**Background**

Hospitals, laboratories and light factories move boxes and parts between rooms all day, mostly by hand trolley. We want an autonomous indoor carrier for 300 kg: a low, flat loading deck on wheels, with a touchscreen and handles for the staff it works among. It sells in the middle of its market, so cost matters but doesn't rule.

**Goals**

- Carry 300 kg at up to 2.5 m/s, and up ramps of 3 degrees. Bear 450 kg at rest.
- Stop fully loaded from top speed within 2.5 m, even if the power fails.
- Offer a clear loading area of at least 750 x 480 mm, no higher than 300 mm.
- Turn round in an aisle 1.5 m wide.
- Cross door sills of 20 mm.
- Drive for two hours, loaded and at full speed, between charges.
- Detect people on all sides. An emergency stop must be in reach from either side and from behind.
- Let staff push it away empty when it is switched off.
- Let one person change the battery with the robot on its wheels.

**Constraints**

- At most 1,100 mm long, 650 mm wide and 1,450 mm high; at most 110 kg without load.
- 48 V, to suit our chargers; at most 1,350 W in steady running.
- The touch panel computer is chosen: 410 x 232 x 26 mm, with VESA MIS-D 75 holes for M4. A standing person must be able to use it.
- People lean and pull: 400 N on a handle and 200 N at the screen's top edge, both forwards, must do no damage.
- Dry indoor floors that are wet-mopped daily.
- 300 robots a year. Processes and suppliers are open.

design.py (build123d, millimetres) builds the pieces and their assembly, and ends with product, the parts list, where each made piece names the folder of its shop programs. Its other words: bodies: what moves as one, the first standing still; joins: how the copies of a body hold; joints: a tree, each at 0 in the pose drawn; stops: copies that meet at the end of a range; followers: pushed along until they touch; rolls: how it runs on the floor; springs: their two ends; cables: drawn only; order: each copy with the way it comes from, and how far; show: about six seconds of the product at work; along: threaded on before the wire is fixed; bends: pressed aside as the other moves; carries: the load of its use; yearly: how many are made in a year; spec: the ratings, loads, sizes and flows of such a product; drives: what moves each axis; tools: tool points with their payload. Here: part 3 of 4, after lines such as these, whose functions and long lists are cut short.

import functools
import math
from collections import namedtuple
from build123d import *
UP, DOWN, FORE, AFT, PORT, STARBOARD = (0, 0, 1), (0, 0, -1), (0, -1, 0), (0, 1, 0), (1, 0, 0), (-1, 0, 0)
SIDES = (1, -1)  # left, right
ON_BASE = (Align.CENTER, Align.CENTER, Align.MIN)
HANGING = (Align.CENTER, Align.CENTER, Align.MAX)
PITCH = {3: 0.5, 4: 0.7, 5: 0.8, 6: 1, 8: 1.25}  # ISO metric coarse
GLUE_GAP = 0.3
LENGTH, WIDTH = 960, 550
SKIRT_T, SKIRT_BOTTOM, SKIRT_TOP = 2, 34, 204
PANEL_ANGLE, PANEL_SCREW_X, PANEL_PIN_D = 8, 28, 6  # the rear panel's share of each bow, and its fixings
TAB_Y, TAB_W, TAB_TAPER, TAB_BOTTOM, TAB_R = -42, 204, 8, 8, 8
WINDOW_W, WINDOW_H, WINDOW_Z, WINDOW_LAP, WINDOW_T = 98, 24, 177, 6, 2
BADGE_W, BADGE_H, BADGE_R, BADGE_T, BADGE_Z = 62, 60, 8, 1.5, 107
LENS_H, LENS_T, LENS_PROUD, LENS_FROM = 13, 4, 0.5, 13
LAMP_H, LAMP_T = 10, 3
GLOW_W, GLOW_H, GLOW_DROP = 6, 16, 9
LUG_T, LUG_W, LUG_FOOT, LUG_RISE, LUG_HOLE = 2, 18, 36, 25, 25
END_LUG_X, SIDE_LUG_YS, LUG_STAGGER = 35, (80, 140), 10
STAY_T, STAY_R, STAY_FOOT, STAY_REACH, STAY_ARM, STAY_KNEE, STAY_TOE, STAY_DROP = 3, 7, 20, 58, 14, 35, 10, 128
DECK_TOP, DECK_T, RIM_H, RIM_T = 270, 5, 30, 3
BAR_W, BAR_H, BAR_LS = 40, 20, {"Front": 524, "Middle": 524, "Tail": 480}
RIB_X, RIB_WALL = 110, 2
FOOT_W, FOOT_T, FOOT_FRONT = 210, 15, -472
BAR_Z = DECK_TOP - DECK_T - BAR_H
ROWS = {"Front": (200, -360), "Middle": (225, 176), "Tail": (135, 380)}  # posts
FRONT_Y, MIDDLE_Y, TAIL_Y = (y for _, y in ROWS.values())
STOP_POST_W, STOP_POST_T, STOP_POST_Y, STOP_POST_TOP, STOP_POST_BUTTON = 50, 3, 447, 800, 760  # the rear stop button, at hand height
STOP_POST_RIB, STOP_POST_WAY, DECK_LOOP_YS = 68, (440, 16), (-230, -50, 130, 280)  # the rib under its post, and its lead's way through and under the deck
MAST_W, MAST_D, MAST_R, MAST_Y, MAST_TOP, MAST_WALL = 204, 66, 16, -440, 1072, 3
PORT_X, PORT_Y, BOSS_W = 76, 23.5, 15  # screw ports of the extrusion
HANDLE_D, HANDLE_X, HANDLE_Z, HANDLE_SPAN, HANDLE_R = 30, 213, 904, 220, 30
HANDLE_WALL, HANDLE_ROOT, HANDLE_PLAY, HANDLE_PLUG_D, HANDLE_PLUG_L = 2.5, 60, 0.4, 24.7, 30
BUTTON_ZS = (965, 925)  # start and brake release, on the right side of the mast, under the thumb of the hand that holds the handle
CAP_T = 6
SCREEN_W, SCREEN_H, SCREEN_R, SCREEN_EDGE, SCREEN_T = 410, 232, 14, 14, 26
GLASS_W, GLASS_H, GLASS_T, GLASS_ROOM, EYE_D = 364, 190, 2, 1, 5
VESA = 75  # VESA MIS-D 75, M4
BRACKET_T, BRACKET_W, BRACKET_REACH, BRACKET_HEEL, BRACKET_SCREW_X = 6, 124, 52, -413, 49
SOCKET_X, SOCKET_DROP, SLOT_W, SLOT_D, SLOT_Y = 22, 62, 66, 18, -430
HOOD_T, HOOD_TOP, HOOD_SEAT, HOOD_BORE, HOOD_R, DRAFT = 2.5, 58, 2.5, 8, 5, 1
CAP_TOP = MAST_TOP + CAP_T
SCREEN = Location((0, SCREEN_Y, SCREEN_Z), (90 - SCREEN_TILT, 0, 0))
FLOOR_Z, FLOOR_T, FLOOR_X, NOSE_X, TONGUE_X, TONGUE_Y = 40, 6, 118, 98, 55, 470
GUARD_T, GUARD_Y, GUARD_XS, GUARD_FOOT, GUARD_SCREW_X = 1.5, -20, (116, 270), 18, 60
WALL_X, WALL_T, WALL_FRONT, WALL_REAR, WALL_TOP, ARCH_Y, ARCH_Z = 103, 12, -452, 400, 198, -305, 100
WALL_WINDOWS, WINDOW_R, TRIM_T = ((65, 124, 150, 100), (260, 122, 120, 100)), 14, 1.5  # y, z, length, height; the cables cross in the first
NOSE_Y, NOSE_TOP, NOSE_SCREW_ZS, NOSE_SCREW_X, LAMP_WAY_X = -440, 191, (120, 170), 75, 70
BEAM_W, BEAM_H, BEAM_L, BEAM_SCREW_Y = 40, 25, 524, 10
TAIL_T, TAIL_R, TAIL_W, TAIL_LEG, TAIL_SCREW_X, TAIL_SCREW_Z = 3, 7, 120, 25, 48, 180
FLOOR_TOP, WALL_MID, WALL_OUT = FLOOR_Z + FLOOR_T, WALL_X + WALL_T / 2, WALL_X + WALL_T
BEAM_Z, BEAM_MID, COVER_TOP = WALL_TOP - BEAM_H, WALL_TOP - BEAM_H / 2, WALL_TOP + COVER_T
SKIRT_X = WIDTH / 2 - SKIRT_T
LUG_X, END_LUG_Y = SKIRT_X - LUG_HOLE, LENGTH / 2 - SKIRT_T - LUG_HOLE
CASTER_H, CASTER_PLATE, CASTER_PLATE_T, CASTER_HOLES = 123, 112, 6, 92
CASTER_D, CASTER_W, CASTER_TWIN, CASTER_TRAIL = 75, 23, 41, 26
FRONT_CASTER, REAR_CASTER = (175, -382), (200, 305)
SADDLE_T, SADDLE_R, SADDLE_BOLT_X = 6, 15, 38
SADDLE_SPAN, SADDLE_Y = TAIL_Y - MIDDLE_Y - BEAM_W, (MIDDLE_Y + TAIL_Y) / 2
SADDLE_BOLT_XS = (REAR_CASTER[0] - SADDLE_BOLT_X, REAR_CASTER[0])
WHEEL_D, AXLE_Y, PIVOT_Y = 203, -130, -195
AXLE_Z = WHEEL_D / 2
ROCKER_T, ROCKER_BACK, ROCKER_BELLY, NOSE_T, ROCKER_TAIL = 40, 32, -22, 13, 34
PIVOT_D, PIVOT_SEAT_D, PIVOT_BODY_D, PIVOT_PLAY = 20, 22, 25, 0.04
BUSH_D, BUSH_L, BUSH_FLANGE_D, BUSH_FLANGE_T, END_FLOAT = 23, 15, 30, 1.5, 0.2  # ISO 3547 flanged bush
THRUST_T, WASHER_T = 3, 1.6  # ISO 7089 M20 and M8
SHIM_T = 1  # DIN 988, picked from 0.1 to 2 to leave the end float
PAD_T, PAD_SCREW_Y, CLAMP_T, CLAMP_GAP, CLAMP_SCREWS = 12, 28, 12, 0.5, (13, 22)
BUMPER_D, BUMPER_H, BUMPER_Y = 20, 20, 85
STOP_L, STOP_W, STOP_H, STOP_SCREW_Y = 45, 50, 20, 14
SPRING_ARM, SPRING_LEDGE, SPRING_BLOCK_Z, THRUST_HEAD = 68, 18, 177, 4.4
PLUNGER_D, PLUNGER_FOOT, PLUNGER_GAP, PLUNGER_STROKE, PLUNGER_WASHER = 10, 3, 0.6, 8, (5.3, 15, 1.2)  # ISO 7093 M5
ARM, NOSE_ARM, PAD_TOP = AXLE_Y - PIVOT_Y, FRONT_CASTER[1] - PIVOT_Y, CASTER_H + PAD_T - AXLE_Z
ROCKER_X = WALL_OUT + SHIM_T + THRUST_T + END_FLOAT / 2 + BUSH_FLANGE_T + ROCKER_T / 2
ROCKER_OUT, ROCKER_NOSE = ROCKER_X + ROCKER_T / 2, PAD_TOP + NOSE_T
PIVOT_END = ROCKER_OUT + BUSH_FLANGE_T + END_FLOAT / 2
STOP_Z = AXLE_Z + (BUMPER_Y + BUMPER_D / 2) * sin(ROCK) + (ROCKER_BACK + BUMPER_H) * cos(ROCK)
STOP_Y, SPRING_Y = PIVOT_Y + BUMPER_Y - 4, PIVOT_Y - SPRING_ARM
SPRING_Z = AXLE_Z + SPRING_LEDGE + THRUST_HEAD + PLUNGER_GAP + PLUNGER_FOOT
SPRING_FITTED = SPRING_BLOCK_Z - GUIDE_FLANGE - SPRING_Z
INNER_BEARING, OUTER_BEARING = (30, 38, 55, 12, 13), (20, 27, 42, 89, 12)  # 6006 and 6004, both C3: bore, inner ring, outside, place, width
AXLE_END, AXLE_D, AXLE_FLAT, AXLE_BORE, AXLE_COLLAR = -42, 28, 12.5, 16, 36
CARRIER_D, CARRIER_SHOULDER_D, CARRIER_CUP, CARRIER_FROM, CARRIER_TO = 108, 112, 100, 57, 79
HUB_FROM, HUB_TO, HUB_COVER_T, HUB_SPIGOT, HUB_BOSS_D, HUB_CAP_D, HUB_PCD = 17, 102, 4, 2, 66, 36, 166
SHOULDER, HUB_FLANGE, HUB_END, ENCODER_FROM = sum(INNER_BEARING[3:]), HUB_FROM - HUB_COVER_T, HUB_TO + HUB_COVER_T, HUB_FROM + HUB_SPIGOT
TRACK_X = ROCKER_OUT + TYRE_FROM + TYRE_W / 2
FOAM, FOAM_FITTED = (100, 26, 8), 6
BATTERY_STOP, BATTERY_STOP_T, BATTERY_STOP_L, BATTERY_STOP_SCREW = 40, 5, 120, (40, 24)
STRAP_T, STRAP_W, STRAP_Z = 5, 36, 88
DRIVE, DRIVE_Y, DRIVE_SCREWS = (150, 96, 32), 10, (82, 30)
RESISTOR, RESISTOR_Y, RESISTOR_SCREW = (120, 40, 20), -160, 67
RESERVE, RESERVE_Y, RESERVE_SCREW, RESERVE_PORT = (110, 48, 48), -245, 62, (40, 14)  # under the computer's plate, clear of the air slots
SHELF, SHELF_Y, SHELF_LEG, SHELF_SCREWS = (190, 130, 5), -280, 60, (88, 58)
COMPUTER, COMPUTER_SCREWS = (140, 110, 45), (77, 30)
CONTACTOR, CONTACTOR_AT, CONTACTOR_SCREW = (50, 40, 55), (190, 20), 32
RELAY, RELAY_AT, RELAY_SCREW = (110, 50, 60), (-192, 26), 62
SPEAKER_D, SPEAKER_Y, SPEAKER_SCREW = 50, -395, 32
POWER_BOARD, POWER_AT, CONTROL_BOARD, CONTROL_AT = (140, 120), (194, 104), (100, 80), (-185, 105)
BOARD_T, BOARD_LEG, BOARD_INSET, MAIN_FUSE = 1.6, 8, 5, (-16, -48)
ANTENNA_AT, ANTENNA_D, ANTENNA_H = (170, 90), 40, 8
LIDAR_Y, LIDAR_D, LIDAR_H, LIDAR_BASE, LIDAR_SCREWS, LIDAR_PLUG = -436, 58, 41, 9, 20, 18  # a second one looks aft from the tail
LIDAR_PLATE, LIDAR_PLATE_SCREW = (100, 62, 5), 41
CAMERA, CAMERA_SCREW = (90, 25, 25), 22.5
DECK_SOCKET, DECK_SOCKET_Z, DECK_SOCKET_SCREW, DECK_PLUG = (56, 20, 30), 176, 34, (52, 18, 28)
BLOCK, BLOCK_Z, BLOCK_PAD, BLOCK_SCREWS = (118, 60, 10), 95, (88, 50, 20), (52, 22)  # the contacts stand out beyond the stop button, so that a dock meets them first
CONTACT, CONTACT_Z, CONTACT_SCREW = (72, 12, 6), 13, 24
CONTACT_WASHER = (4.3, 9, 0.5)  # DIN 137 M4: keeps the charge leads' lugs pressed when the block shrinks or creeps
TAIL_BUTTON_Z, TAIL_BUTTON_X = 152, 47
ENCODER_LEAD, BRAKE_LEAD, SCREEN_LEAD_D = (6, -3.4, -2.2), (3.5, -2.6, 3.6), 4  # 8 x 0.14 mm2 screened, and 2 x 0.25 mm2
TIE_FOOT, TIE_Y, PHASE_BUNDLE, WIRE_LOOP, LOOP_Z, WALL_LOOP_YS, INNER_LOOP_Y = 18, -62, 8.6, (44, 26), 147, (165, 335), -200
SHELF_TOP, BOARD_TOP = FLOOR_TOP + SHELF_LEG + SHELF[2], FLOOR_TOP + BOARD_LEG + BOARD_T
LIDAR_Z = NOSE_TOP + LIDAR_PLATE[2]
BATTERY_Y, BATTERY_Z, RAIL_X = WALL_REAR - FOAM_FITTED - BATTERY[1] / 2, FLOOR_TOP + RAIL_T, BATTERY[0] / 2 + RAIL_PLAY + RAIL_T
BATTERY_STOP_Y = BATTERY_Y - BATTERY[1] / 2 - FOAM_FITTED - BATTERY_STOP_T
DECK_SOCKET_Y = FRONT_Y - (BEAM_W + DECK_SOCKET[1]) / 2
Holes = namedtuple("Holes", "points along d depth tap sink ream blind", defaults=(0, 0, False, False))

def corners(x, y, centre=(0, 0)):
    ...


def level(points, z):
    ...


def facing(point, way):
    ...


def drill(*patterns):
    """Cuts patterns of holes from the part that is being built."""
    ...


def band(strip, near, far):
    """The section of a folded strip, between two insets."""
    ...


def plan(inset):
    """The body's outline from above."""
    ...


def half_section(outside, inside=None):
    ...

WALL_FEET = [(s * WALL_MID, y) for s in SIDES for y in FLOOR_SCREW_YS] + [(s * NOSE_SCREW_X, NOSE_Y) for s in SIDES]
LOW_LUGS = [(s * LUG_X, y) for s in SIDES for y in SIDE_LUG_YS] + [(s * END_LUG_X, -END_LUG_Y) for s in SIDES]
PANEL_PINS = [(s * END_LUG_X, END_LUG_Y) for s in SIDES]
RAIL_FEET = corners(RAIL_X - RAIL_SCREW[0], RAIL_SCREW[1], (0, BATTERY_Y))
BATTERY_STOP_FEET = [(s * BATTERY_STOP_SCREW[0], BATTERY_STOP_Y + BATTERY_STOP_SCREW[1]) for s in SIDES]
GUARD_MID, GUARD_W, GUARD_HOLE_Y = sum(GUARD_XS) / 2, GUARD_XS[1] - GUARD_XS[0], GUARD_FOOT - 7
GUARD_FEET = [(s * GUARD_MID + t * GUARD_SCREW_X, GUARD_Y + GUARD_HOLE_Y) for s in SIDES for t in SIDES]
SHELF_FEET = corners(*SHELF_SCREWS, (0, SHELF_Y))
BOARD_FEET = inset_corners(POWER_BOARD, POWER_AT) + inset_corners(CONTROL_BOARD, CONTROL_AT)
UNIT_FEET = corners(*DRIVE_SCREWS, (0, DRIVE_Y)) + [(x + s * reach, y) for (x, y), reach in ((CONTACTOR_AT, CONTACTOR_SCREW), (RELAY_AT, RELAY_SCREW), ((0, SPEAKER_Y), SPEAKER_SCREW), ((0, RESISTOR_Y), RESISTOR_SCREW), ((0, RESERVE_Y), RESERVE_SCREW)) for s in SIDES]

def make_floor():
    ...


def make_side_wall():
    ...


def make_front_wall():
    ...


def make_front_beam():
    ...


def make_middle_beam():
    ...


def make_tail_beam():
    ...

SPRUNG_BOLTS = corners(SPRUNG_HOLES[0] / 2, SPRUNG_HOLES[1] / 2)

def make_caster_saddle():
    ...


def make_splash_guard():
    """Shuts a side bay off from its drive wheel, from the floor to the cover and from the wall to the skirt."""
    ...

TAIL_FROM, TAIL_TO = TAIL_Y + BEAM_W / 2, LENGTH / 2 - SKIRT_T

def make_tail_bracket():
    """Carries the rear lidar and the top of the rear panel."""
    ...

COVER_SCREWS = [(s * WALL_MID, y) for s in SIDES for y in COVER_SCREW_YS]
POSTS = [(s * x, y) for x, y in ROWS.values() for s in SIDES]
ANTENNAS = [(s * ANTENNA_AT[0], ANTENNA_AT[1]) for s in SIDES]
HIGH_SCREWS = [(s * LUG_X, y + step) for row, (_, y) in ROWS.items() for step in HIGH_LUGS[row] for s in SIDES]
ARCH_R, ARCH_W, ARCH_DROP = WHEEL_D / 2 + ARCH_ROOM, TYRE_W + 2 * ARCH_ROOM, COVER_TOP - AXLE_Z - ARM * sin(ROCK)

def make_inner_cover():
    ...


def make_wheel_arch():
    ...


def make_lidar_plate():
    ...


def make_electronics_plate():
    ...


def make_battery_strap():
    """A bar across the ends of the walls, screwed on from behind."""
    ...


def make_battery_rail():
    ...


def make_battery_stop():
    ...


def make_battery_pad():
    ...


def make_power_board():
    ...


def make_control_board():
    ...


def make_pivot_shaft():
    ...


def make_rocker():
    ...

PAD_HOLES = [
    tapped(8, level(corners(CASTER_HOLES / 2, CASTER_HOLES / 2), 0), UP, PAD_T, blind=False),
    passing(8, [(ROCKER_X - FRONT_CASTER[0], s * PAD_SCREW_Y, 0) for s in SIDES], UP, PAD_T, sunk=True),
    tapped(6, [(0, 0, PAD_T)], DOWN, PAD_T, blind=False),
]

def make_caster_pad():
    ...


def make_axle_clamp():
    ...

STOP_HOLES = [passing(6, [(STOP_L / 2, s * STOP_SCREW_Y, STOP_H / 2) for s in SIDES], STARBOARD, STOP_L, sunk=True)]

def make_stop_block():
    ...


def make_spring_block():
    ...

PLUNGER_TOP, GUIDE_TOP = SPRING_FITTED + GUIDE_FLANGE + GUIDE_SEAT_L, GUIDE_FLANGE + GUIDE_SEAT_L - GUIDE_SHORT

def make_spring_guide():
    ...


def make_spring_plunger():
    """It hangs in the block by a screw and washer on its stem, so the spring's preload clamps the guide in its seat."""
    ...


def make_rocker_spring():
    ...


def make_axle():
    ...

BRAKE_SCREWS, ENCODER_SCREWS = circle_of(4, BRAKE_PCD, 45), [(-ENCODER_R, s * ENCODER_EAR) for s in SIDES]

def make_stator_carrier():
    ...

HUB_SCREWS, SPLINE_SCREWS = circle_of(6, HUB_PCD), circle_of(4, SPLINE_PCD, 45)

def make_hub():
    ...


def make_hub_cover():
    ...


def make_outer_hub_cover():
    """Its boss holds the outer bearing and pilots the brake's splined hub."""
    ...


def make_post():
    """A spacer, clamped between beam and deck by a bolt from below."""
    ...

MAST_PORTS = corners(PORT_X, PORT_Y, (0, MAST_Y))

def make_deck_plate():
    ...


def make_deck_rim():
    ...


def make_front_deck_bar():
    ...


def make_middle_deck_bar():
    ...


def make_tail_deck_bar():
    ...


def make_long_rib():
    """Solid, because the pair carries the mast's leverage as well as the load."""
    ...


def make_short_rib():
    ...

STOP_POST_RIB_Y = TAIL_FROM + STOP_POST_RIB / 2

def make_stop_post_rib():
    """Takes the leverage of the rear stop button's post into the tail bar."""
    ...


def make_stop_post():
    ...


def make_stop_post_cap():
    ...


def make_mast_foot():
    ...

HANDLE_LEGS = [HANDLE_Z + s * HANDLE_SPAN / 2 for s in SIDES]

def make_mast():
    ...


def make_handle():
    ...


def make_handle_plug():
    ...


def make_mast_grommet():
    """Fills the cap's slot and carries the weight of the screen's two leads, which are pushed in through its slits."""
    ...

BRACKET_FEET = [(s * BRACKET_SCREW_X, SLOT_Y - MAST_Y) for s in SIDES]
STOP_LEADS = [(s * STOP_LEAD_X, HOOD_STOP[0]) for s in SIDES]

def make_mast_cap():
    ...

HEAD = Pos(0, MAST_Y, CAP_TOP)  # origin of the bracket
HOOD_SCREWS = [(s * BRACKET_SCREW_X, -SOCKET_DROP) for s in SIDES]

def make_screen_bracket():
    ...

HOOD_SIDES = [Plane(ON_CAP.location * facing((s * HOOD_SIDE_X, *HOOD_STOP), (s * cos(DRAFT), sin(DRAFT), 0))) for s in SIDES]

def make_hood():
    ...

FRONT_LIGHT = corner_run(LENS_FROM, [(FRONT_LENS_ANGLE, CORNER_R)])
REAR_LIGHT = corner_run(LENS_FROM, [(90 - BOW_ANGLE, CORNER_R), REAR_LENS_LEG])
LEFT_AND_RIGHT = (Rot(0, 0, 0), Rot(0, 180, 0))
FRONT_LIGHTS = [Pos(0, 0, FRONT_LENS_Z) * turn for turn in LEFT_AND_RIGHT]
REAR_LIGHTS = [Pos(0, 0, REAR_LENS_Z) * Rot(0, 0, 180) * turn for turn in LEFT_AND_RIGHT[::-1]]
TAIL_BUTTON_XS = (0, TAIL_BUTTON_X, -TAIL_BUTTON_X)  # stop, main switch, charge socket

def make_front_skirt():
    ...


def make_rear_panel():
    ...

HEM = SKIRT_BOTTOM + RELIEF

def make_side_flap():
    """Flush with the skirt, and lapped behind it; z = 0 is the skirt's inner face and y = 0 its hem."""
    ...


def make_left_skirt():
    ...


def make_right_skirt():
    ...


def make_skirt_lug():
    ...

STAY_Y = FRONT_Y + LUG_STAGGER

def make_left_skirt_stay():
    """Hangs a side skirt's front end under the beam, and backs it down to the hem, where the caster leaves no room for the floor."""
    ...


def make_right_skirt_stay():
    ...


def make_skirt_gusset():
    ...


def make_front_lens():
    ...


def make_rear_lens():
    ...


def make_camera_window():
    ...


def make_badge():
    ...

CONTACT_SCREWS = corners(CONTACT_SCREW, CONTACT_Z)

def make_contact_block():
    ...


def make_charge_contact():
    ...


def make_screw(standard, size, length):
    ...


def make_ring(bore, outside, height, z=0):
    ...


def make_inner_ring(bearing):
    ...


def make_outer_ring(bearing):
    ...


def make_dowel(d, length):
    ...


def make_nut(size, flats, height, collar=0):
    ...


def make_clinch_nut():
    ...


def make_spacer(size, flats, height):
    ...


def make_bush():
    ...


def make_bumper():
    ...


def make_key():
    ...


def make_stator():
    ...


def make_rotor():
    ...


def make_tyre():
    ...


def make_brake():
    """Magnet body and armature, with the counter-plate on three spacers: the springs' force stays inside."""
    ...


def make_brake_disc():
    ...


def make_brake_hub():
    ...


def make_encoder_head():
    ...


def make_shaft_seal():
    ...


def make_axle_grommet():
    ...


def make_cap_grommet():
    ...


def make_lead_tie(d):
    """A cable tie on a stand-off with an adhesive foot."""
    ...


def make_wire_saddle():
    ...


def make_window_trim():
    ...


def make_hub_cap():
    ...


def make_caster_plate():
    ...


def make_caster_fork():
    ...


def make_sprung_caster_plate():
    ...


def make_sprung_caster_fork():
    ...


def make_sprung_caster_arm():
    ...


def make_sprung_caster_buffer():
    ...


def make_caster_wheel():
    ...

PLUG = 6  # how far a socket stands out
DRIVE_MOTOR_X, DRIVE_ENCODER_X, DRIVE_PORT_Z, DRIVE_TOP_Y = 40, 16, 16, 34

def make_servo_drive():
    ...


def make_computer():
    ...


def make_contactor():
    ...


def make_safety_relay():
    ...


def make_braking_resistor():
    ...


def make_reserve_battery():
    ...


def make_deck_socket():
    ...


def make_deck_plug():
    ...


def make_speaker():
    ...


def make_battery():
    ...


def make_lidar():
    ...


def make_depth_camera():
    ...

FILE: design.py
def make_antenna():
    with BuildPart() as antenna:
        Cylinder(ANTENNA_D / 2, ANTENNA_H, align=ON_BASE)
        fillet(antenna.edges().sort_by(Axis.Z)[-1], 4)
        Cylinder(6, 12, align=HANGING)
    return antenna.part


EYE_Y, BUTTON_BODY = (SCREEN_H + GLASS_H) / 4, 38


def make_screen_case():
    with BuildPart() as case:
        with BuildSketch():
            RectangleRounded(SCREEN_W, SCREEN_H, SCREEN_R)
        extrude(amount=-SCREEN_EDGE)
        fillet(case.edges().group_by(Axis.Z)[0], 4)
        chamfer(case.edges().group_by(Axis.Z)[-1], 1)
        for depth, margin in ((SCREEN_EDGE, 0), (SCREEN_T, 6)):
            with BuildSketch(Plane.XY.offset(-depth)):
                RectangleRounded(GLASS_W - 40 - 6 * margin, GLASS_H + 12 - 2 * margin, 12)
        loft()
        with BuildSketch():
            Rectangle(GLASS_W + 2 * GLASS_ROOM, GLASS_H + 2 * GLASS_ROOM)
            with Locations((0, EYE_Y)):
                Circle(EYE_D / 2)
        extrude(amount=-GLASS_T, mode=Mode.SUBTRACT)
        with Locations(*[(s * SOCKET_X, -SOCKET_DROP, -SCREEN_T) for s in SIDES]):
            Cylinder(6, PLUG, align=HANGING)
        drill(Holes(level(corners(VESA / 2, VESA / 2), -SCREEN_T), UP, 4, 8))
    return case.part


def make_screen_glass():
    with BuildPart() as glass:
        Box(GLASS_W, GLASS_H, GLASS_T, align=HANGING)
    return glass.part


def make_screen_camera():
    with BuildPart() as eye:
        with Locations((0, EYE_Y, -0.5)):
            Cylinder(EYE_D / 2, GLASS_T - 0.5, align=HANGING)
    return eye.part


def make_button(head):
    """A panel part with an M22 x 1 neck; head is its contour outside the panel."""
    with BuildPart() as button:
        revolve(half_section([(10, -BUTTON_BODY), (10, -12), (11, -12), (11, 0), *head]), Axis.Z)
    return button.part


SMALL_BODY = 30


def make_hood_stop_button():
    with BuildPart() as button:
        revolve(half_section([(7, -SMALL_BODY), (7, -10), (8, -10), (8, 0), (11, 0), (11, 3), (8, 4), (8, 10), (16, 11), (16, 16), (12, 19), (5, 20)]), Axis.Z)
    return button.part


MUSHROOM = [(15, 0), (15, 4), (10, 5), (10, 11), (20, 12), (20, 17), (15, 20), (6, 21)]
PUSH_BUTTON = [(12.5, 0), (12.5, 1), (11, 2), (8, 2), (8, 3)]
KEY_SWITCH = [(13, 0), (13, 3), (11, 5), (7, 5), (7, 7)]
CAPPED_SOCKET = [(13.5, 0), (13.5, 2), (11, 2), (11, 3), (12, 3), (12, 6), (10, 7)]


def make_lamp(run):
    with BuildPart() as lamp:
        extrude(band(run, LENS_T - LENS_PROUD, LENS_T - LENS_PROUD + LAMP_T), amount=LAMP_H / 2, both=True)
    return lamp.part


def make_deck_light():
    with BuildPart() as light:
        with BuildSketch():
            add(plan(RIM_T))
            add(plan(RIM_T + GLOW_W), mode=Mode.SUBTRACT)
        extrude(amount=GLOW_H)
    return light.part


# Where the copies sit; left (+x) comes before right, front before rear


def at(points, z, way=UP):
    return [facing((x, y, z), way) for x, y in points]


def on(frames, places=(Location(),)):
    return [frame * place for frame in frames for place in places]


ROCKERS = [Pos(s * ROCKER_X, PIVOT_Y, AXLE_Z) for s in SIDES]
MOTORS = [Location(Plane((s * ROCKER_OUT, AXLE_Y, AXLE_Z), x_dir=(0, s, 0), z_dir=(s, 0, 0))) for s in SIDES]
CASTERS = [Pos(s * x, y) for x, y in (FRONT_CASTER, REAR_CASTER) for s in SIDES]
SWAP = [Rot(0, 0, 0), Rot(0, 0, 180)]
CASTER_BOLTS = corners(CASTER_HOLES / 2, CASTER_HOLES / 2)
CASTER_WHEELS = [facing((s * CASTER_TWIN / 2, -CASTER_TRAIL, CASTER_D / 2), (s, 0, 0)) for s in SIDES]
NOSE = Location(Plane((0, -LENGTH / 2, 0), x_dir=PORT, z_dir=FORE))
TAIL = SWAP[1] * NOSE
BLOCK_PLACE = TAIL * Pos(0, BLOCK_Z, -SKIRT_T)
HANDLES = on([Pos(0, MAST_Y + HANDLE_PLAY, HANDLE_Z)], LEFT_AND_RIGHT)
MAST_BUTTONS = [facing((-MAST_W / 2, MAST_Y, z), STARBOARD) for z in BUTTON_ZS]
HOOD = SCREEN * Pos(0, 0, -SCREEN_T)
HOOD_BUTTONS = [HOOD * side.location for side in HOOD_SIDES]
TAIL_BUTTONS = [facing((x, LENGTH / 2, TAIL_BUTTON_Z), AFT) for x in TAIL_BUTTON_XS]
POST_BUTTONS = [facing((0, STOP_POST_Y + STOP_POST_W / 2, STOP_POST_BUTTON), AFT)]
STRAP_PLACE = Location(Plane((0, WALL_REAR, STRAP_Z), x_dir=PORT, z_dir=AFT))
SPRINGS = [Pos(s * ROCKER_X, SPRING_Y, SPRING_Z) for s in SIDES]
PADS = [caster * Pos(0, 0, CASTER_H) * turn for caster, turn in zip(CASTERS, SWAP)]
CAMERA_PLACE = Location(Plane((0, NOSE_Y - WALL_T / 2, WINDOW_Z), x_dir=PORT, z_dir=FORE))
END_LUGS = on(SWAP, [Pos(s * END_LUG_X, -END_LUG_Y, FLOOR_Z) * SWAP[1] for s in SIDES])
SIDE_LUGS = [place for s in SIDES for place in [Pos(s * LUG_X, y, FLOOR_Z) * Rot(0, 0, -90 * s) for y in SIDE_LUG_YS] + [Pos(s * LUG_X, MIDDLE_Y, BEAM_Z - LUG_T) * Rot(0, 0, -90 * s) * Rot(0, 180, 0)]]
BEDDED = Pos(0, 0, 0.1 - GLUE_GAP)  # a lens lies in glue on its slot's lower edge
SADDLE_BOLTS = [(s * x, y, way) for s in SIDES for x in SADDLE_BOLT_XS for y, way in ((MIDDLE_Y, -1), (TAIL_Y, 1))]


def wall_blocks(y, z):
    return [Pos(s * (WALL_OUT + STOP_L / 2), y, z) * turn for s, turn in zip(SIDES, SWAP)]


BLOCK_BOLTS = [facing(point, PORT) for point in STOP_HOLES[0].points]
AT = {
    "Floor": [Pos(0, 0, FLOOR_Z)],
    "Side wall": [Pos(s * WALL_MID, 0) for s in SIDES],
    "Front wall": [Pos(0, NOSE_Y)],
    "Pivot shaft": [facing((0, PIVOT_Y, AXLE_Z), PORT)],
    **{f"{row} beam": [Pos(0, y, BEAM_Z)] for row, (_, y) in ROWS.items()},
    "Floor screw": at(WALL_FEET, FLOOR_Z, DOWN),
    "Front wall screw": [facing((s * WALL_OUT, NOSE_Y, z), (s, 0, 0)) for s in SIDES for z in NOSE_SCREW_ZS],
    "Beam screw": at([p for _, y in ROWS.values() for p in corners(WALL_MID, BEAM_SCREW_Y, (0, y))], WALL_TOP),
    "Stop block": wall_blocks(STOP_Y, STOP_Z),
    "Stop block screw": on(wall_blocks(STOP_Y, STOP_Z), BLOCK_BOLTS),
    "Spring block": wall_blocks(SPRING_Y, SPRING_BLOCK_Z),
    "Spring block screw": on(wall_blocks(SPRING_Y, SPRING_BLOCK_Z), BLOCK_BOLTS),
    **dict.fromkeys(("Rocker spring", "Spring plunger"), SPRINGS),
    "Spring guide": on(SPRINGS, [Pos(0, 0, SPRING_FITTED)]),
    "Plunger washer": on(SPRINGS, [Pos(0, 0, PLUNGER_TOP)]),
    "Plunger screw": on(SPRINGS, [Pos(0, 0, PLUNGER_TOP + PLUNGER_WASHER[2])]),
    "Thrust screw": on(ROCKERS, [Pos(0, -SPRING_ARM, SPRING_LEDGE)]),
    "Caster saddle": [Pos(s * REAR_CASTER[0], SADDLE_Y, CASTER_H) for s in SIDES],
    "Saddle bolt": [facing((x, y + way * BEAM_W / 2, BEAM_MID), (0, way, 0)) for x, y, way in SADDLE_BOLTS],
    "Saddle nut": [facing((x, y - way * (BEAM_W / 2 + SADDLE_T), BEAM_MID), (0, -way, 0)) for x, y, way in SADDLE_BOLTS],
    **dict.fromkeys(("Caster plate", "Caster fork"), CASTERS[:2]),
    "Caster wheel": on(CASTERS[:2], CASTER_WHEELS),
    **dict.fromkeys(("Sprung caster plate", "Sprung caster fork", "Sprung caster arm", "Sprung caster buffer"), CASTERS[2:]),
    "Sprung caster wheel": on(CASTERS[2:], CASTER_WHEELS),
    "Front caster washer": on(CASTERS[:2], at(CASTER_BOLTS, CASTER_H - CASTER_PLATE_T, DOWN)),
    "Front caster screw": on(CASTERS[:2], at(CASTER_BOLTS, CASTER_H - CASTER_PLATE_T - WASHER_T, DOWN)),
    "Rear caster bolt": on(CASTERS[2:], at(SPRUNG_BOLTS, CASTER_H - CASTER_PLATE_T, DOWN)),
    "Rear caster nut": on(CASTERS[2:], at(SPRUNG_BOLTS, CASTER_H + SADDLE_T)),
    "Pivot shim": [facing((s * WALL_OUT, PIVOT_Y, AXLE_Z), (s, 0, 0)) for s in SIDES],
    "Thrust washer": [facing((s * (WALL_OUT + SHIM_T), PIVOT_Y, AXLE_Z), (s, 0, 0)) for s in SIDES],
    "Pivot washer": [facing((s * PIVOT_END, PIVOT_Y, AXLE_Z), (s, 0, 0)) for s in SIDES],
    "Pivot screw": [facing((s * (PIVOT_END + 4), PIVOT_Y, AXLE_Z), (s, 0, 0)) for s in SIDES],
    "Rocker": ROCKERS,
    "Pivot bush": on(ROCKERS, [facing((s * ROCKER_T / 2, 0, 0), (s, 0, 0)) for s in SIDES]),
    "Bumper": [place for pad, rocker in zip(PADS, ROCKERS) for place in (pad * Pos(0, 0, PAD_T), rocker * Pos(0, BUMPER_Y, ROCKER_BACK))],
    "Caster pad": PADS,
    "Pad screw": on(PADS, [facing(point, DOWN) for point in PAD_HOLES[1].points]),
    "Axle clamp": on(ROCKERS, [Pos(0, ARM, -AXLE_FLAT - CLAMP_T)]),
    "Clamp screw": on(ROCKERS, at(corners(*CLAMP_SCREWS, (0, ARM)), -AXLE_FLAT - CLAMP_T, DOWN)),
    **dict.fromkeys(("Axle", "Key", "Stator carrier", "Stator", "Brake", "Brake disc", "Brake hub", "Encoder head", "Encoder ring", "Hub cover", "Outer hub cover", "Shaft seal", "Hub", "Rotor", "Tyre", "Hub cap", "Axle grommet"), MOTORS),
    **dict.fromkeys(("Cover bearing inner ring", "Cover bearing outer ring"), on(MOTORS, [Pos(0, 0, INNER_BEARING[3])])),
    **dict.fromkeys(("Hub bearing inner ring", "Hub bearing outer ring"), on(MOTORS, [Pos(0, 0, OUTER_BEARING[3])])),
    "Brake screw": on(MOTORS, at(BRAKE_SCREWS, CARRIER_FROM, DOWN)),
    "Encoder screw": on(MOTORS, at(ENCODER_SCREWS, CARRIER_FROM - 3, DOWN)),
    "Hub screw": on(MOTORS, at(HUB_SCREWS, HUB_FLANGE, DOWN)),
    "Outer hub screw": on(MOTORS, at(HUB_SCREWS, HUB_END)),
    "Brake hub screw": on(MOTORS, at(SPLINE_SCREWS, HUB_END)),
    "Battery rail": [Pos(s * RAIL_X, BATTERY_Y, FLOOR_TOP) * Rot(0, 0, 90 * s) for s in SIDES],
    "Rail screw": at(RAIL_FEET, BATTERY_Z),
    "Battery stop": [Pos(0, BATTERY_STOP_Y, FLOOR_TOP)],

    "Battery stop screw": at(BATTERY_STOP_FEET, FLOOR_TOP + BATTERY_STOP_T),
    "Battery pad": [Location(Plane((0, BATTERY_STOP_Y + BATTERY_STOP_T, FLOOR_TOP + BATTERY_STOP - FOAM[1] / 2 - 1), x_dir=PORT, z_dir=AFT)), STRAP_PLACE * Pos(0, 0, -FOAM[2])],
    "Battery": [Pos(0, BATTERY_Y, BATTERY_Z)],
    "Battery strap": [STRAP_PLACE],
    "Strap screw": on([STRAP_PLACE], at([(s * WALL_MID, 0) for s in SIDES], STRAP_T)),
    "Splash guard": [Pos(s * GUARD_MID, GUARD_Y, FLOOR_TOP) for s in SIDES],
    "Guard screw": at(GUARD_FEET, FLOOR_TOP + GUARD_T),
    "Braking resistor": [Pos(0, RESISTOR_Y, FLOOR_TOP)],
    "Reserve battery": [Pos(0, RESERVE_Y, FLOOR_TOP)],
    "Servo drive": [Pos(0, DRIVE_Y, FLOOR_TOP)],
    "Motor lead tie": [Pos(s * DRIVE_MOTOR_X, TIE_Y, FLOOR_TOP) for s in SIDES],
    "Encoder lead tie": [Pos(s * DRIVE_ENCODER_X, TIE_Y, FLOOR_TOP) for s in SIDES],
    "Wall wire saddle": [Pos(s * WALL_OUT, y, LOOP_Z) * Rot(0, 90 * s, 0) for s in SIDES for y in WALL_LOOP_YS],
    "Inner wire saddle": [Pos(s * WALL_X, INNER_LOOP_Y, LOOP_Z) * Rot(0, -90 * s, 0) for s in SIDES],
    "Window trim": [Pos(s * WALL_MID, *WALL_WINDOWS[0][:2]) for s in SIDES],
    "Contactor": [Pos(*CONTACTOR_AT, FLOOR_TOP)],
    "Safety relay": [Pos(*RELAY_AT, FLOOR_TOP)],
    "Speaker": [Pos(0, SPEAKER_Y, FLOOR_TOP)],
    "Unit screw": at(UNIT_FEET, FLOOR_TOP + 3),
    "Plate spacer": at(SHELF_FEET, FLOOR_TOP),
    "Electronics plate": [Pos(0, SHELF_Y, FLOOR_TOP + SHELF_LEG)],
    "Plate screw": at(SHELF_FEET, SHELF_TOP),
    "Computer": [Pos(0, SHELF_Y, SHELF_TOP)],
    "Computer screw": at(corners(*COMPUTER_SCREWS, (0, SHELF_Y)), SHELF_TOP + 3),
    "Board spacer": at(BOARD_FEET, FLOOR_TOP),
    "Power board": [Pos(*POWER_AT, FLOOR_TOP + BOARD_LEG)],
    "Control board": [Pos(*CONTROL_AT, FLOOR_TOP + BOARD_LEG)],
    "Board screw": at(BOARD_FEET, BOARD_TOP),
    "Depth camera": [CAMERA_PLACE],
    "Camera screw": on([CAMERA_PLACE], at([(s * CAMERA_SCREW, 0) for s in SIDES], -WALL_T, DOWN)),
    "Lidar plate": [Pos(0, LIDAR_Y, NOSE_TOP)],
    "Lidar": on(SWAP, [Pos(0, LIDAR_Y, LIDAR_Z)]),
    "Lidar screw": at(corners(LIDAR_SCREWS, LIDAR_SCREWS, (0, LIDAR_Y)), NOSE_TOP, DOWN),
    "Lidar plate screw": at([(s * LIDAR_PLATE_SCREW, NOSE_Y) for s in SIDES], LIDAR_Z),
    "Tail bracket": [Location()],
    "Tail bracket screw": [facing((s * TAIL_SCREW_X, TAIL_FROM + TAIL_T, TAIL_SCREW_Z), AFT) for s in SIDES],
    "Tail lidar screw": at(corners(LIDAR_SCREWS, LIDAR_SCREWS, (0, -LIDAR_Y)), LIDAR_Z - TAIL_T, DOWN),
    "Deck socket": [Pos(0, DECK_SOCKET_Y, DECK_SOCKET_Z)],
    "Deck socket screw": [facing((s * DECK_SOCKET_SCREW, FRONT_Y - BEAM_W / 2 - 3, BEAM_MID), FORE) for s in SIDES],
    "Deck plug": [Pos(0, DECK_SOCKET_Y, DECK_SOCKET_Z + DECK_SOCKET[2])],
    "Inner cover": [Pos(0, 0, WALL_TOP)],
    "Wheel arch": [Pos(s * TRACK_X, AXLE_Y, COVER_TOP - ARCH_DROP) for s in SIDES],
    "Antenna": at(ANTENNAS, COVER_TOP),
    "Antenna nut": at(ANTENNAS, WALL_TOP, DOWN),
    "Clinch nut": [facing((s * PANEL_SCREW_X, TAIL_TO - TAIL_T, TAIL_SCREW_Z), FORE) for s in SIDES],
    "Cover screw": at(COVER_SCREWS, COVER_TOP),
    "Deck plate": [Pos(0, 0, DECK_TOP - DECK_T)],
    "Deck rim": [Pos(0, 0, DECK_TOP - RIM_H)],
    **{f"{row} deck bar": [Pos(0, y, BAR_Z)] for row, (_, y) in ROWS.items()},
    "Long rib": [Pos(s * RIB_X, (FRONT_Y + MIDDLE_Y) / 2, BAR_Z + BAR_H / 2) for s in SIDES],
    "Short rib": [Pos(s * RIB_X, (MIDDLE_Y + TAIL_Y) / 2, BAR_Z + BAR_H / 2) for s in SIDES],
    "Mast foot": [Pos(0, MAST_Y, DECK_TOP - DECK_T - FOOT_T)],
    "Stop post rib": [Pos(0, STOP_POST_RIB_Y, BAR_Z)],
    "Deck wire saddle": [Pos(0, y, DECK_TOP - DECK_T) * Rot(0, 180, 0) for y in DECK_LOOP_YS],
    "Stop post": [Pos(0, STOP_POST_Y, DECK_TOP)],
    "Stop post cap": [Pos(0, STOP_POST_Y, STOP_POST_TOP)],
    "Post stop button": POST_BUTTONS,
    "Post button nut": on(POST_BUTTONS, [facing((0, 0, -STOP_POST_T), DOWN)]),
    "Deck light": [Pos(0, 0, DECK_TOP - RIM_H - GLOW_DROP)],
    "Post": at(POSTS, WALL_TOP),
    "Post washer": at(POSTS, BEAM_Z, DOWN),
    "Post screw": at(POSTS, BEAM_Z - WASHER_T, DOWN),
    "Mast": [Pos(0, MAST_Y, DECK_TOP)],
    "Mast screw": at(MAST_PORTS, DECK_TOP - DECK_T - FOOT_T, DOWN),
    "Handle": HANDLES,
    "Handle plug": on(HANDLES, [Location(Plane((HANDLE_ROOT, 0, s * HANDLE_SPAN / 2), x_dir=AFT, z_dir=PORT)) for s in SIDES]),
    "Handle screw": [facing((s * PORT_X, MAST_Y + MAST_D / 2, z), AFT) for s in SIDES for z in HANDLE_LEGS],
    "Stop button": TAIL_BUTTONS[:1],
    "Push button": MAST_BUTTONS,
    "Mast button nut": on(MAST_BUTTONS, [facing((0, 0, -MAST_WALL), DOWN)]),
    "Mast cap": [Pos(0, MAST_Y, MAST_TOP)],
    "Mast grommet": [Pos(0, SLOT_Y, MAST_TOP)],
    "Cap grommet": on([HEAD], at(STOP_LEADS, 0)),
    "Cap screw": at(MAST_PORTS, CAP_TOP),
    "Screen bracket": [HEAD],
    "Bracket screw": on([HEAD], at(BRACKET_FEET, -CAP_T, DOWN)),
    **dict.fromkeys(("Screen case", "Screen glass", "Screen camera"), [SCREEN]),
    "Screen screw": on([SCREEN], at(corners(VESA / 2, VESA / 2), -SCREEN_T - BRACKET_T, DOWN)),
    "Hood": [HOOD],
    "Hood stop button": HOOD_BUTTONS,
    "Hood button nut": on(HOOD_BUTTONS, [facing((0, 0, -HOOD_T), DOWN)]),
    "Hood screw": on([SCREEN], at(HOOD_SCREWS, -SCREEN_T - BRACKET_T - HOOD_SEAT, DOWN)),
    "Front skirt": SWAP[:1],
    **dict.fromkeys(("Left skirt", "Right skirt"), SWAP[:1]),
    "Rear panel": SWAP[1:],
    "Panel pin": at(PANEL_PINS, FLOOR_TOP, DOWN),
    "Side flap": [Location(Plane((s * SKIRT_X, TAB_Y, HEM), x_dir=(0, s, 0), z_dir=(s, 0, 0))) for s in SIDES],
    "Skirt lug": END_LUGS + SIDE_LUGS,
    "Left skirt stay": [Pos(LUG_X, STAY_Y, BEAM_Z)],
    "Right skirt stay": [Pos(-LUG_X, STAY_Y, BEAM_Z)],
    "Skirt gusset": on(SWAP, on([Pos(0, 0, BEAM_Z - LUG_T / 2)], LEFT_AND_RIGHT)),
    "Low skirt screw": at(LOW_LUGS, FLOOR_Z - LUG_T, DOWN),
    "High skirt screw": at(HIGH_SCREWS, COVER_TOP),
    "Skirt nut": [facing((x, y, BEAM_Z - (STAY_T if y == STAY_Y else LUG_T)), DOWN) for x, y in HIGH_SCREWS],
    "Panel screw": [facing((s * PANEL_SCREW_X, LENGTH / 2, TAIL_SCREW_Z), AFT) for s in SIDES],
    **dict.fromkeys(("Front lens", "Front lamp"), on([BEDDED], FRONT_LIGHTS)),
    **dict.fromkeys(("Rear lens", "Rear lamp"), on([BEDDED], REAR_LIGHTS)),
    "Camera window": [NOSE * Pos(0, WINDOW_Z, -SKIRT_T - WINDOW_T)],
    "Badge": [NOSE * Pos(0, BADGE_Z)],
    "Contact block": [BLOCK_PLACE],
    "Block screw": on([BLOCK_PLACE], at(corners(*BLOCK_SCREWS), SKIRT_T)),
    "Charge contact": [BLOCK_PLACE * Pos(0, s * CONTACT_Z, BLOCK_PAD[2]) for s in SIDES],
    "Contact washer": on([BLOCK_PLACE], at(CONTACT_SCREWS, -BLOCK[2], DOWN)),
    "Contact screw": on([BLOCK_PLACE], at(CONTACT_SCREWS, -BLOCK[2] - CONTACT_WASHER[2], DOWN)),
    "Main switch": TAIL_BUTTONS[1:2],
    "Charge socket": TAIL_BUTTONS[2:],
    "Tail button nut": on(TAIL_BUTTONS, [facing((0, 0, -SKIRT_T), DOWN)]),
}

SCREWS = {
    "Floor screw": ("ISO10642", 6, 20), "Front wall screw": ("ISO7380", 6, 25), "Beam screw": ("ISO10642", 6, 40), "Stop block screw": ("ISO10642", 6, 55),
    "Spring block screw": ("ISO10642", 6, 55), "Saddle bolt": ("ISO4762", 8, 60), "Front caster screw": ("ISO4762", 8, 18), "Rear caster bolt": ("ISO4762", 8, 25),
    "Pivot screw": ("ISO7380", 8, 16), "Pad screw": ("ISO10642", 8, 25), "Clamp screw": ("ISO4762", 6, 25), "Brake screw": ("ISO4762", 5, 30),
    "Encoder screw": ("ISO4762", 3, 10), "Hub screw": ("ISO7380", 4, 12), "Outer hub screw": ("ISO7380", 4, 12), "Brake hub screw": ("ISO7380", 4, 16),
    "Rail screw": ("ISO10642", 4, 12), "Battery stop screw": ("ISO10642", 4, 10), "Strap screw": ("ISO4762", 6, 20), "Guard screw": ("ISO4762", 4, 8),
    "Unit screw": ("ISO4762", 4, 8), "Plate screw": ("ISO4762", 4, 12), "Computer screw": ("ISO4762", 4, 8), "Board screw": ("ISO7380", 3, 6),
    "Camera screw": ("ISO4762", 3, 16), "Lidar screw": ("ISO10642", 3, 8), "Lidar plate screw": ("ISO7380", 4, 12), "Tail bracket screw": ("ISO4762", 5, 16),
    "Tail lidar screw": ("ISO10642", 3, 6), "Deck socket screw": ("ISO4762", 4, 12), "Cover screw": ("ISO7380", 4, 10), "Post screw": ("ISO4762", 8, 90),
    "Mast screw": ("ISO4762", 8, 35), "Handle screw": ("ISO7380", 6, 30), "Cap screw": ("ISO10642", 6, 20), "Bracket screw": ("ISO4762", 6, 12),
    "Screen screw": ("ISO7380", 4, 12), "Hood screw": ("ISO4762", 4, 8), "Low skirt screw": ("ISO7380", 5, 8), "High skirt screw": ("ISO7380", 5, 35),
    "Panel screw": ("ISO7380", 5, 10), "Block screw": ("ISO7380", 4, 12), "Contact screw": ("ISO4762", 4, 35), "Plunger screw": ("ISO7380", 5, 12),
    "Thrust screw": ("ISO7380", 8, 12),
}


def placed(name, piece=None):
    return [place * (piece or make_screw(*SCREWS[name])) for place in AT[name]]


if __name__ == "__main__":
    lock_nut, panel_nut, washer = make_nut(8, 13, 6.8, 2.4), make_nut(22, 26, 4), make_ring(8.4, 16, WASHER_T)
    assembly = Compound(children=[
        *placed("Floor", make_floor()),  # Floor
        *placed("Side wall", make_side_wall()),  # Side wall
        *placed("Front wall", make_front_wall()),  # Front wall
        *placed("Pivot shaft", make_pivot_shaft()),  # Pivot shaft
        *placed("Front beam", make_front_beam()),  # Front beam
        *placed("Middle beam", make_middle_beam()),  # Middle beam
        *placed("Tail beam", make_tail_beam()),  # Tail beam
        *placed("Floor screw"),  # Floor screw
        *placed("Front wall screw"),  # Front wall screw
        *placed("Beam screw"),  # Beam screw
        *placed("Stop block", make_stop_block()),  # Stop block
        *placed("Stop block screw"),  # Stop block screw
        *placed("Spring block", make_spring_block()),  # Spring block
        *placed("Spring block screw"),  # Spring block screw
        *placed("Spring guide", make_spring_guide()),  # Spring guide
        *placed("Spring plunger", make_spring_plunger()),  # Spring plunger
        *placed("Plunger washer", make_ring(*PLUNGER_WASHER)),  # Plunger washer
        *placed("Plunger screw"),  # Plunger screw
        *placed("Thrust screw"),  # Thrust screw
        *placed("Rocker spring", make_rocker_spring()),  # Rocker spring
        *placed("Caster saddle", make_caster_saddle()),  # Caster saddle
        *placed("Saddle bolt"),  # Saddle bolt
        *placed("Saddle nut", lock_nut),  # Saddle nut
        *placed("Caster plate", make_caster_plate()),  # Caster plate
        *placed("Caster fork", make_caster_fork()),  # Caster fork
        *placed("Caster wheel", make_caster_wheel()),  # Caster wheel
        *placed("Sprung caster plate", make_sprung_caster_plate()),  # Sprung caster plate
        *placed("Sprung caster fork", make_sprung_caster_fork()),  # Sprung caster fork
        *placed("Sprung caster arm", make_sprung_caster_arm()),  # Sprung caster arm
        *placed("Sprung caster buffer", make_sprung_caster_buffer()),  # Sprung caster buffer
        *placed("Sprung caster wheel", make_caster_wheel()),  # Sprung caster wheel
        *placed("Front caster washer", washer),  # Front caster washer
        *placed("Front caster screw"),  # Front caster screw
        *placed("Rear caster bolt"),  # Rear caster bolt
        *placed("Rear caster nut", lock_nut),  # Rear caster nut
        *placed("Pivot shim", make_ring(PIVOT_D + 0.1, 28, SHIM_T)),  # Pivot shim
        *placed("Thrust washer", make_ring(21, 37, THRUST_T)),  # Thrust washer
        *placed("Pivot washer", make_ring(8.4, BUSH_FLANGE_D, 4)),  # Pivot washer
        *placed("Pivot screw"),  # Pivot screw
        *placed("Rocker", make_rocker()),  # Rocker
        *placed("Pivot bush", make_bush()),  # Pivot bush
        *placed("Bumper", make_bumper()),  # Bumper
        *placed("Caster pad", make_caster_pad()),  # Caster pad
        *placed("Pad screw"),  # Pad screw
        *placed("Axle clamp", make_axle_clamp()),  # Axle clamp
        *placed("Clamp screw"),  # Clamp screw
        *placed("Axle", make_axle()),  # Axle
        *placed("Axle grommet", make_axle_grommet()),  # Axle grommet
        *placed("Key", make_key()),  # Key
        *placed("Stator carrier", make_stator_carrier()),  # Stator carrier
        *placed("Stator", make_stator()),  # Stator
        *placed("Brake", make_brake()),  # Brake
        *placed("Brake disc", make_brake_disc()),  # Brake disc
        *placed("Brake screw"),  # Brake screw
        *placed("Brake hub", make_brake_hub()),  # Brake hub
        *placed("Brake hub screw"),  # Brake hub screw
        *placed("Encoder head", make_encoder_head()),  # Encoder head
        *placed("Encoder ring", make_ring(HUB_BOSS_D + 0.06, HUB_BOSS_D + 10, SHOULDER - ENCODER_FROM, ENCODER_FROM)),  # Encoder ring
        *placed("Encoder screw"),  # Encoder screw
        *placed("Hub cover", make_hub_cover()),  # Hub cover
        *placed("Shaft seal", make_shaft_seal()),  # Shaft seal
        *placed("Cover bearing inner ring", make_inner_ring(INNER_BEARING)),  # Cover bearing inner ring
        *placed("Cover bearing outer ring", make_outer_ring(INNER_BEARING)),  # Cover bearing outer ring
        *placed("Hub bearing inner ring", make_inner_ring(OUTER_BEARING)),  # Hub bearing inner ring
        *placed("Hub bearing outer ring", make_outer_ring(OUTER_BEARING)),  # Hub bearing outer ring
        *placed("Hub", make_hub()),  # Hub
        *placed("Rotor", make_rotor()),  # Rotor
        *placed("Tyre", make_tyre()),  # Tyre
        *placed("Hub cap", make_hub_cap()),  # Hub cap
        *placed("Hub screw"),  # Hub screw
        *placed("Outer hub cover", make_outer_hub_cover()),  # Outer hub cover
        *placed("Outer hub screw"),  # Outer hub screw
        *placed("Battery rail", make_battery_rail()),  # Battery rail
        *placed("Rail screw"),  # Rail screw
        *placed("Battery stop", make_battery_stop()),  # Battery stop
        *placed("Battery stop screw"),  # Battery stop screw
        *placed("Battery", make_battery()),  # Battery
        *placed("Battery strap", make_battery_strap()),  # Battery strap
        *placed("Battery pad", make_battery_pad()),  # Battery pad
        *placed("Strap screw"),  # Strap screw
        *placed("Splash guard", make_splash_guard()),  # Splash guard
        *placed("Guard screw"),  # Guard screw
        *placed("Braking resistor", make_braking_resistor()),  # Braking resistor
        *placed("Reserve battery", make_reserve_battery()),  # Reserve battery
        *placed("Servo drive", make_servo_drive()),  # Servo drive
        *placed("Motor lead tie", make_lead_tie(PHASE_BUNDLE)),  # Motor lead tie
        *placed("Encoder lead tie", make_lead_tie(ENCODER_LEAD[0])),  # Encoder lead tie
        *placed("Wall wire saddle", make_wire_saddle()),  # Wall wire saddle
        *placed("Inner wire saddle", make_wire_saddle()),  # Inner wire saddle
        *placed("Window trim", make_window_trim()),  # Window trim
        *placed("Contactor", make_contactor()),  # Contactor
        *placed("Safety relay", make_safety_relay()),  # Safety relay
        *placed("Speaker", make_speaker()),  # Speaker
        *placed("Unit screw"),  # Unit screw
        *placed("Plate spacer", make_spacer(4, 7, SHELF_LEG)),  # Plate spacer
        *placed("Electronics plate", make_electronics_plate()),  # Electronics plate
        *placed("Plate screw"),  # Plate screw
        *placed("Computer", make_computer()),  # Computer
        *placed("Computer screw"),  # Computer screw
        *placed("Board spacer", make_spacer(3, 5.5, BOARD_LEG)),  # Board spacer
        *placed("Power board", make_power_board()),  # Power board
        *placed("Control board", make_control_board()),  # Control board
        *placed("Board screw"),  # Board screw
        *placed("Depth camera", make_depth_camera()),  # Depth camera
        *placed("Camera screw"),  # Camera screw
        *placed("Lidar plate", make_lidar_plate()),  # Lidar plate
        *placed("Lidar", make_lidar()),  # Lidar
        *placed("Lidar screw"),  # Lidar screw
        *placed("Lidar plate screw"),  # Lidar plate screw
        *placed("Tail bracket", make_tail_bracket()),  # Tail bracket
        *placed("Tail bracket screw"),  # Tail bracket screw
        *placed("Tail lidar screw"),  # Tail lidar screw
        *placed("Deck socket", make_deck_socket()),  # Deck socket
        *placed("Deck socket screw"),  # Deck socket screw
        *placed("Deck plug", make_deck_plug()),  # Deck plug
        *placed("Inner cover", make_inner_cover()),  # Inner cover
        *placed("Wheel arch", make_wheel_arch()),  # Wheel arch
        *placed("Antenna", make_antenna()),  # Antenna
        *placed("Antenna nut", make_nut(12, 18, 6)),  # Antenna nut
        *placed("Clinch nut", make_clinch_nut()),  # Clinch nut
        *placed("Cover screw"),  # Cover screw
        *placed("Deck plate", make_deck_plate()),  # Deck plate
        *placed("Deck rim", make_deck_rim()),  # Deck rim
        *placed("Front deck bar", make_front_deck_bar()),  # Front deck bar
        *placed("Middle deck bar", make_middle_deck_bar()),  # Middle deck bar
        *placed("Tail deck bar", make_tail_deck_bar()),  # Tail deck bar
        *placed("Long rib", make_long_rib()),  # Long rib
        *placed("Short rib", make_short_rib()),  # Short rib
        *placed("Mast foot", make_mast_foot()),  # Mast foot
        *placed("Stop post rib", make_stop_post_rib()),  # Stop post rib
        *placed("Deck wire saddle", make_wire_saddle()),  # Deck wire saddle
        *placed("Stop post", make_stop_post()),  # Stop post
        *placed("Stop post cap", make_stop_post_cap()),  # Stop post cap
        *placed("Post stop button", make_button(MUSHROOM)),  # Post stop button
        *placed("Post button nut", panel_nut),  # Post button nut
        *placed("Deck light", make_deck_light()),  # Deck light
        *placed("Post", make_post()),  # Post
        *placed("Post screw"),  # Post screw
        *placed("Post washer", washer),  # Post washer
        *placed("Mast", make_mast()),  # Mast
        *placed("Mast screw"),  # Mast screw
        *placed("Handle", make_handle()),  # Handle
        *placed("Handle plug", make_handle_plug()),  # Handle plug
        *placed("Handle screw"),  # Handle screw
        *placed("Stop button", make_button(MUSHROOM)),  # Stop button
        *placed("Push button", make_button(PUSH_BUTTON)),  # Push button
        *placed("Mast button nut", panel_nut),  # Mast button nut
        *placed("Mast cap", make_mast_cap()),  # Mast cap
        *placed("Mast grommet", make_mast_grommet()),  # Mast grommet
        *placed("Cap grommet", make_cap_grommet()),  # Cap grommet
        *placed("Cap screw"),  # Cap screw
        *placed("Screen bracket", make_screen_bracket()),  # Screen bracket
        *placed("Bracket screw"),  # Bracket screw
        *placed("Screen case", make_screen_case()),  # Screen case
        *placed("Screen glass", make_screen_glass()),  # Screen glass
        *placed("Screen camera", make_screen_camera()),  # Screen camera
        *placed("Screen screw"),  # Screen screw
        *placed("Hood", make_hood()),  # Hood
        *placed("Hood screw"),  # Hood screw
        *placed("Hood stop button", make_hood_stop_button()),  # Hood stop button
        *placed("Hood button nut", make_nut(16, 19, 4)),  # Hood button nut
        *placed("Front skirt", make_front_skirt()),  # Front skirt
        *placed("Left skirt", make_left_skirt()),  # Left skirt
        *placed("Right skirt", make_right_skirt()),  # Right skirt
        *placed("Rear panel", make_rear_panel()),  # Rear panel
        *placed("Panel pin", make_dowel(PANEL_PIN_D, 2 * FLOOR_T)),  # Panel pin
        *placed("Side flap", make_side_flap()),  # Side flap
        *placed("Skirt lug", make_skirt_lug()),  # Skirt lug
        *placed("Left skirt stay", make_left_skirt_stay()),  # Left skirt stay
        *placed("Right skirt stay", make_right_skirt_stay()),  # Right skirt stay
        *placed("Skirt gusset", make_skirt_gusset()),  # Skirt gusset
        *placed("Low skirt screw"),  # Low skirt screw
        *placed("High skirt screw"),  # High skirt screw
        *placed("Skirt nut", make_clinch_nut()),  # Skirt nut
        *placed("Panel screw"),  # Panel screw
        *placed("Front lens", make_front_lens()),  # Front lens
        *placed("Rear lens", make_rear_lens()),  # Rear lens
        *placed("Front lamp", make_lamp(FRONT_LIGHT)),  # Front lamp
        *placed("Rear lamp", make_lamp(REAR_LIGHT)),  # Rear lamp
        *placed("Camera window", make_camera_window()),  # Camera window
        *placed("Badge", make_badge()),  # Badge
        *placed("Contact block", make_contact_block()),  # Contact block
        *placed("Block screw"),  # Block screw
        *placed("Charge contact", make_charge_contact()),  # Charge contact
        *placed("Contact washer", make_ring(*CONTACT_WASHER)),  # Contact washer
        *placed("Contact screw"),  # Contact screw
        *placed("Main switch", make_button(KEY_SWITCH)),  # Main switch
        *placed("Charge socket", make_button(CAPPED_SOCKET)),  # Charge socket
        *placed("Tail button nut", panel_nut),  # Tail button nut
    ])


# The product

GREY, DARK, BLUE = "#5a5d5e paint", "#2a2c2d paint", "#0a9dff plastic"
PLATE, SHEET, PROFILE, STEEL = "aluminium 6061-T6", "aluminium 5052-H32", "aluminium 6063-T6", "mild steel S235"
HANDS = ("left", "right")
WHERE = ("front left", "front right", "rear left", "rear right")


def copies(*names, part=0, of=1):
    """The copies of some pieces, or one of several equal shares of them."""
    return [f"{name}-{k + 1}" for name in names for k in range(part * len(AT[name]) // of, (part + 1) * len(AT[name]) // of)]


def made(material, finish, *names):
    return {name: {"folder": name.lower().replace(" ", "_"), "material": material, "finish": finish} for name in names}


def bought(what, finish, material, grams, *threads):
    return {"bought": what, "finish": finish, "material": material, "grams": grams, **({"threads": list(threads)} if threads else {})}


def thread(male, size, z0, z1, point=(0, 0), pitch=None):
    return {"male": male, "d": size, "pitch": pitch or PITCH[size], "from": [*point, z0], "to": [*point, z1]}


def spacer(size, height, grams):
    return bought(f"hexagon spacer M{size} x {height}, male and female", "brass", "brass C360", grams, thread(True, size, 0, 0.5 - FLOOR_T), thread(False, size, height, height - 2 * size))


MOTOR_KIT = "frameless outer-rotor servo motor 48 V 500 W, 20 N m, 50 N m peak, 158 x 53"
BRAKE_KIT = "spring-applied brake 48 V 22 W, 32 N m, 140 x 22, with splined hub"
ENCODER_KIT = "magnetic ring encoder 5 V, 1024 lines with Hall outputs"
CASTER_KIT = "twin-wheel swivel castor 75 mm, 250 kg"
SPRUNG_KIT = "sprung twin-wheel swivel castor 75 mm, 250 kg, preload 250 N, 110 N/mm over 10 mm"
BEARING_6006 = "deep-groove ball bearing 6006-2RS C3, 30 x 55 x 13"
DECK_COUPLING = "mixed connector, 24 poles and Ethernet, 60 V 5 A"
SCREEN_KIT = "touch panel computer 410 x 232 with camera, 12 V 18 W"  # a 13.3 inch display behind a wider black glass
IN_VIEW = ("Cover screw", "Lidar plate screw", "Handle screw", "Hood screw", "Block screw", "High skirt screw", "Panel screw")
NECK = thread(True, 22, 0, -12, pitch=1)
PANEL_NUT = bought("panel nut M22 x 1", "zinc steel", STEEL, 6, thread(False, 22, 0, 4, pitch=1))

PIECES = {
    **made(PLATE, "aluminium", "Floor", "Side wall", "Front wall", "Front beam", "Middle beam", "Tail beam", "Stop block", "Spring block", "Rocker", "Caster pad", "Stator carrier", "Lidar plate"),
    **made(PLATE, "#77797a paint", "Hub", "Hub cover", "Outer hub cover"),
    **made(PLATE, GREY, "Deck plate", "Front deck bar", "Middle deck bar", "Tail deck bar", "Long rib", "Mast foot", "Mast cap", "Stop post rib"),
    **made(PLATE, "#141516 paint", "Post"),
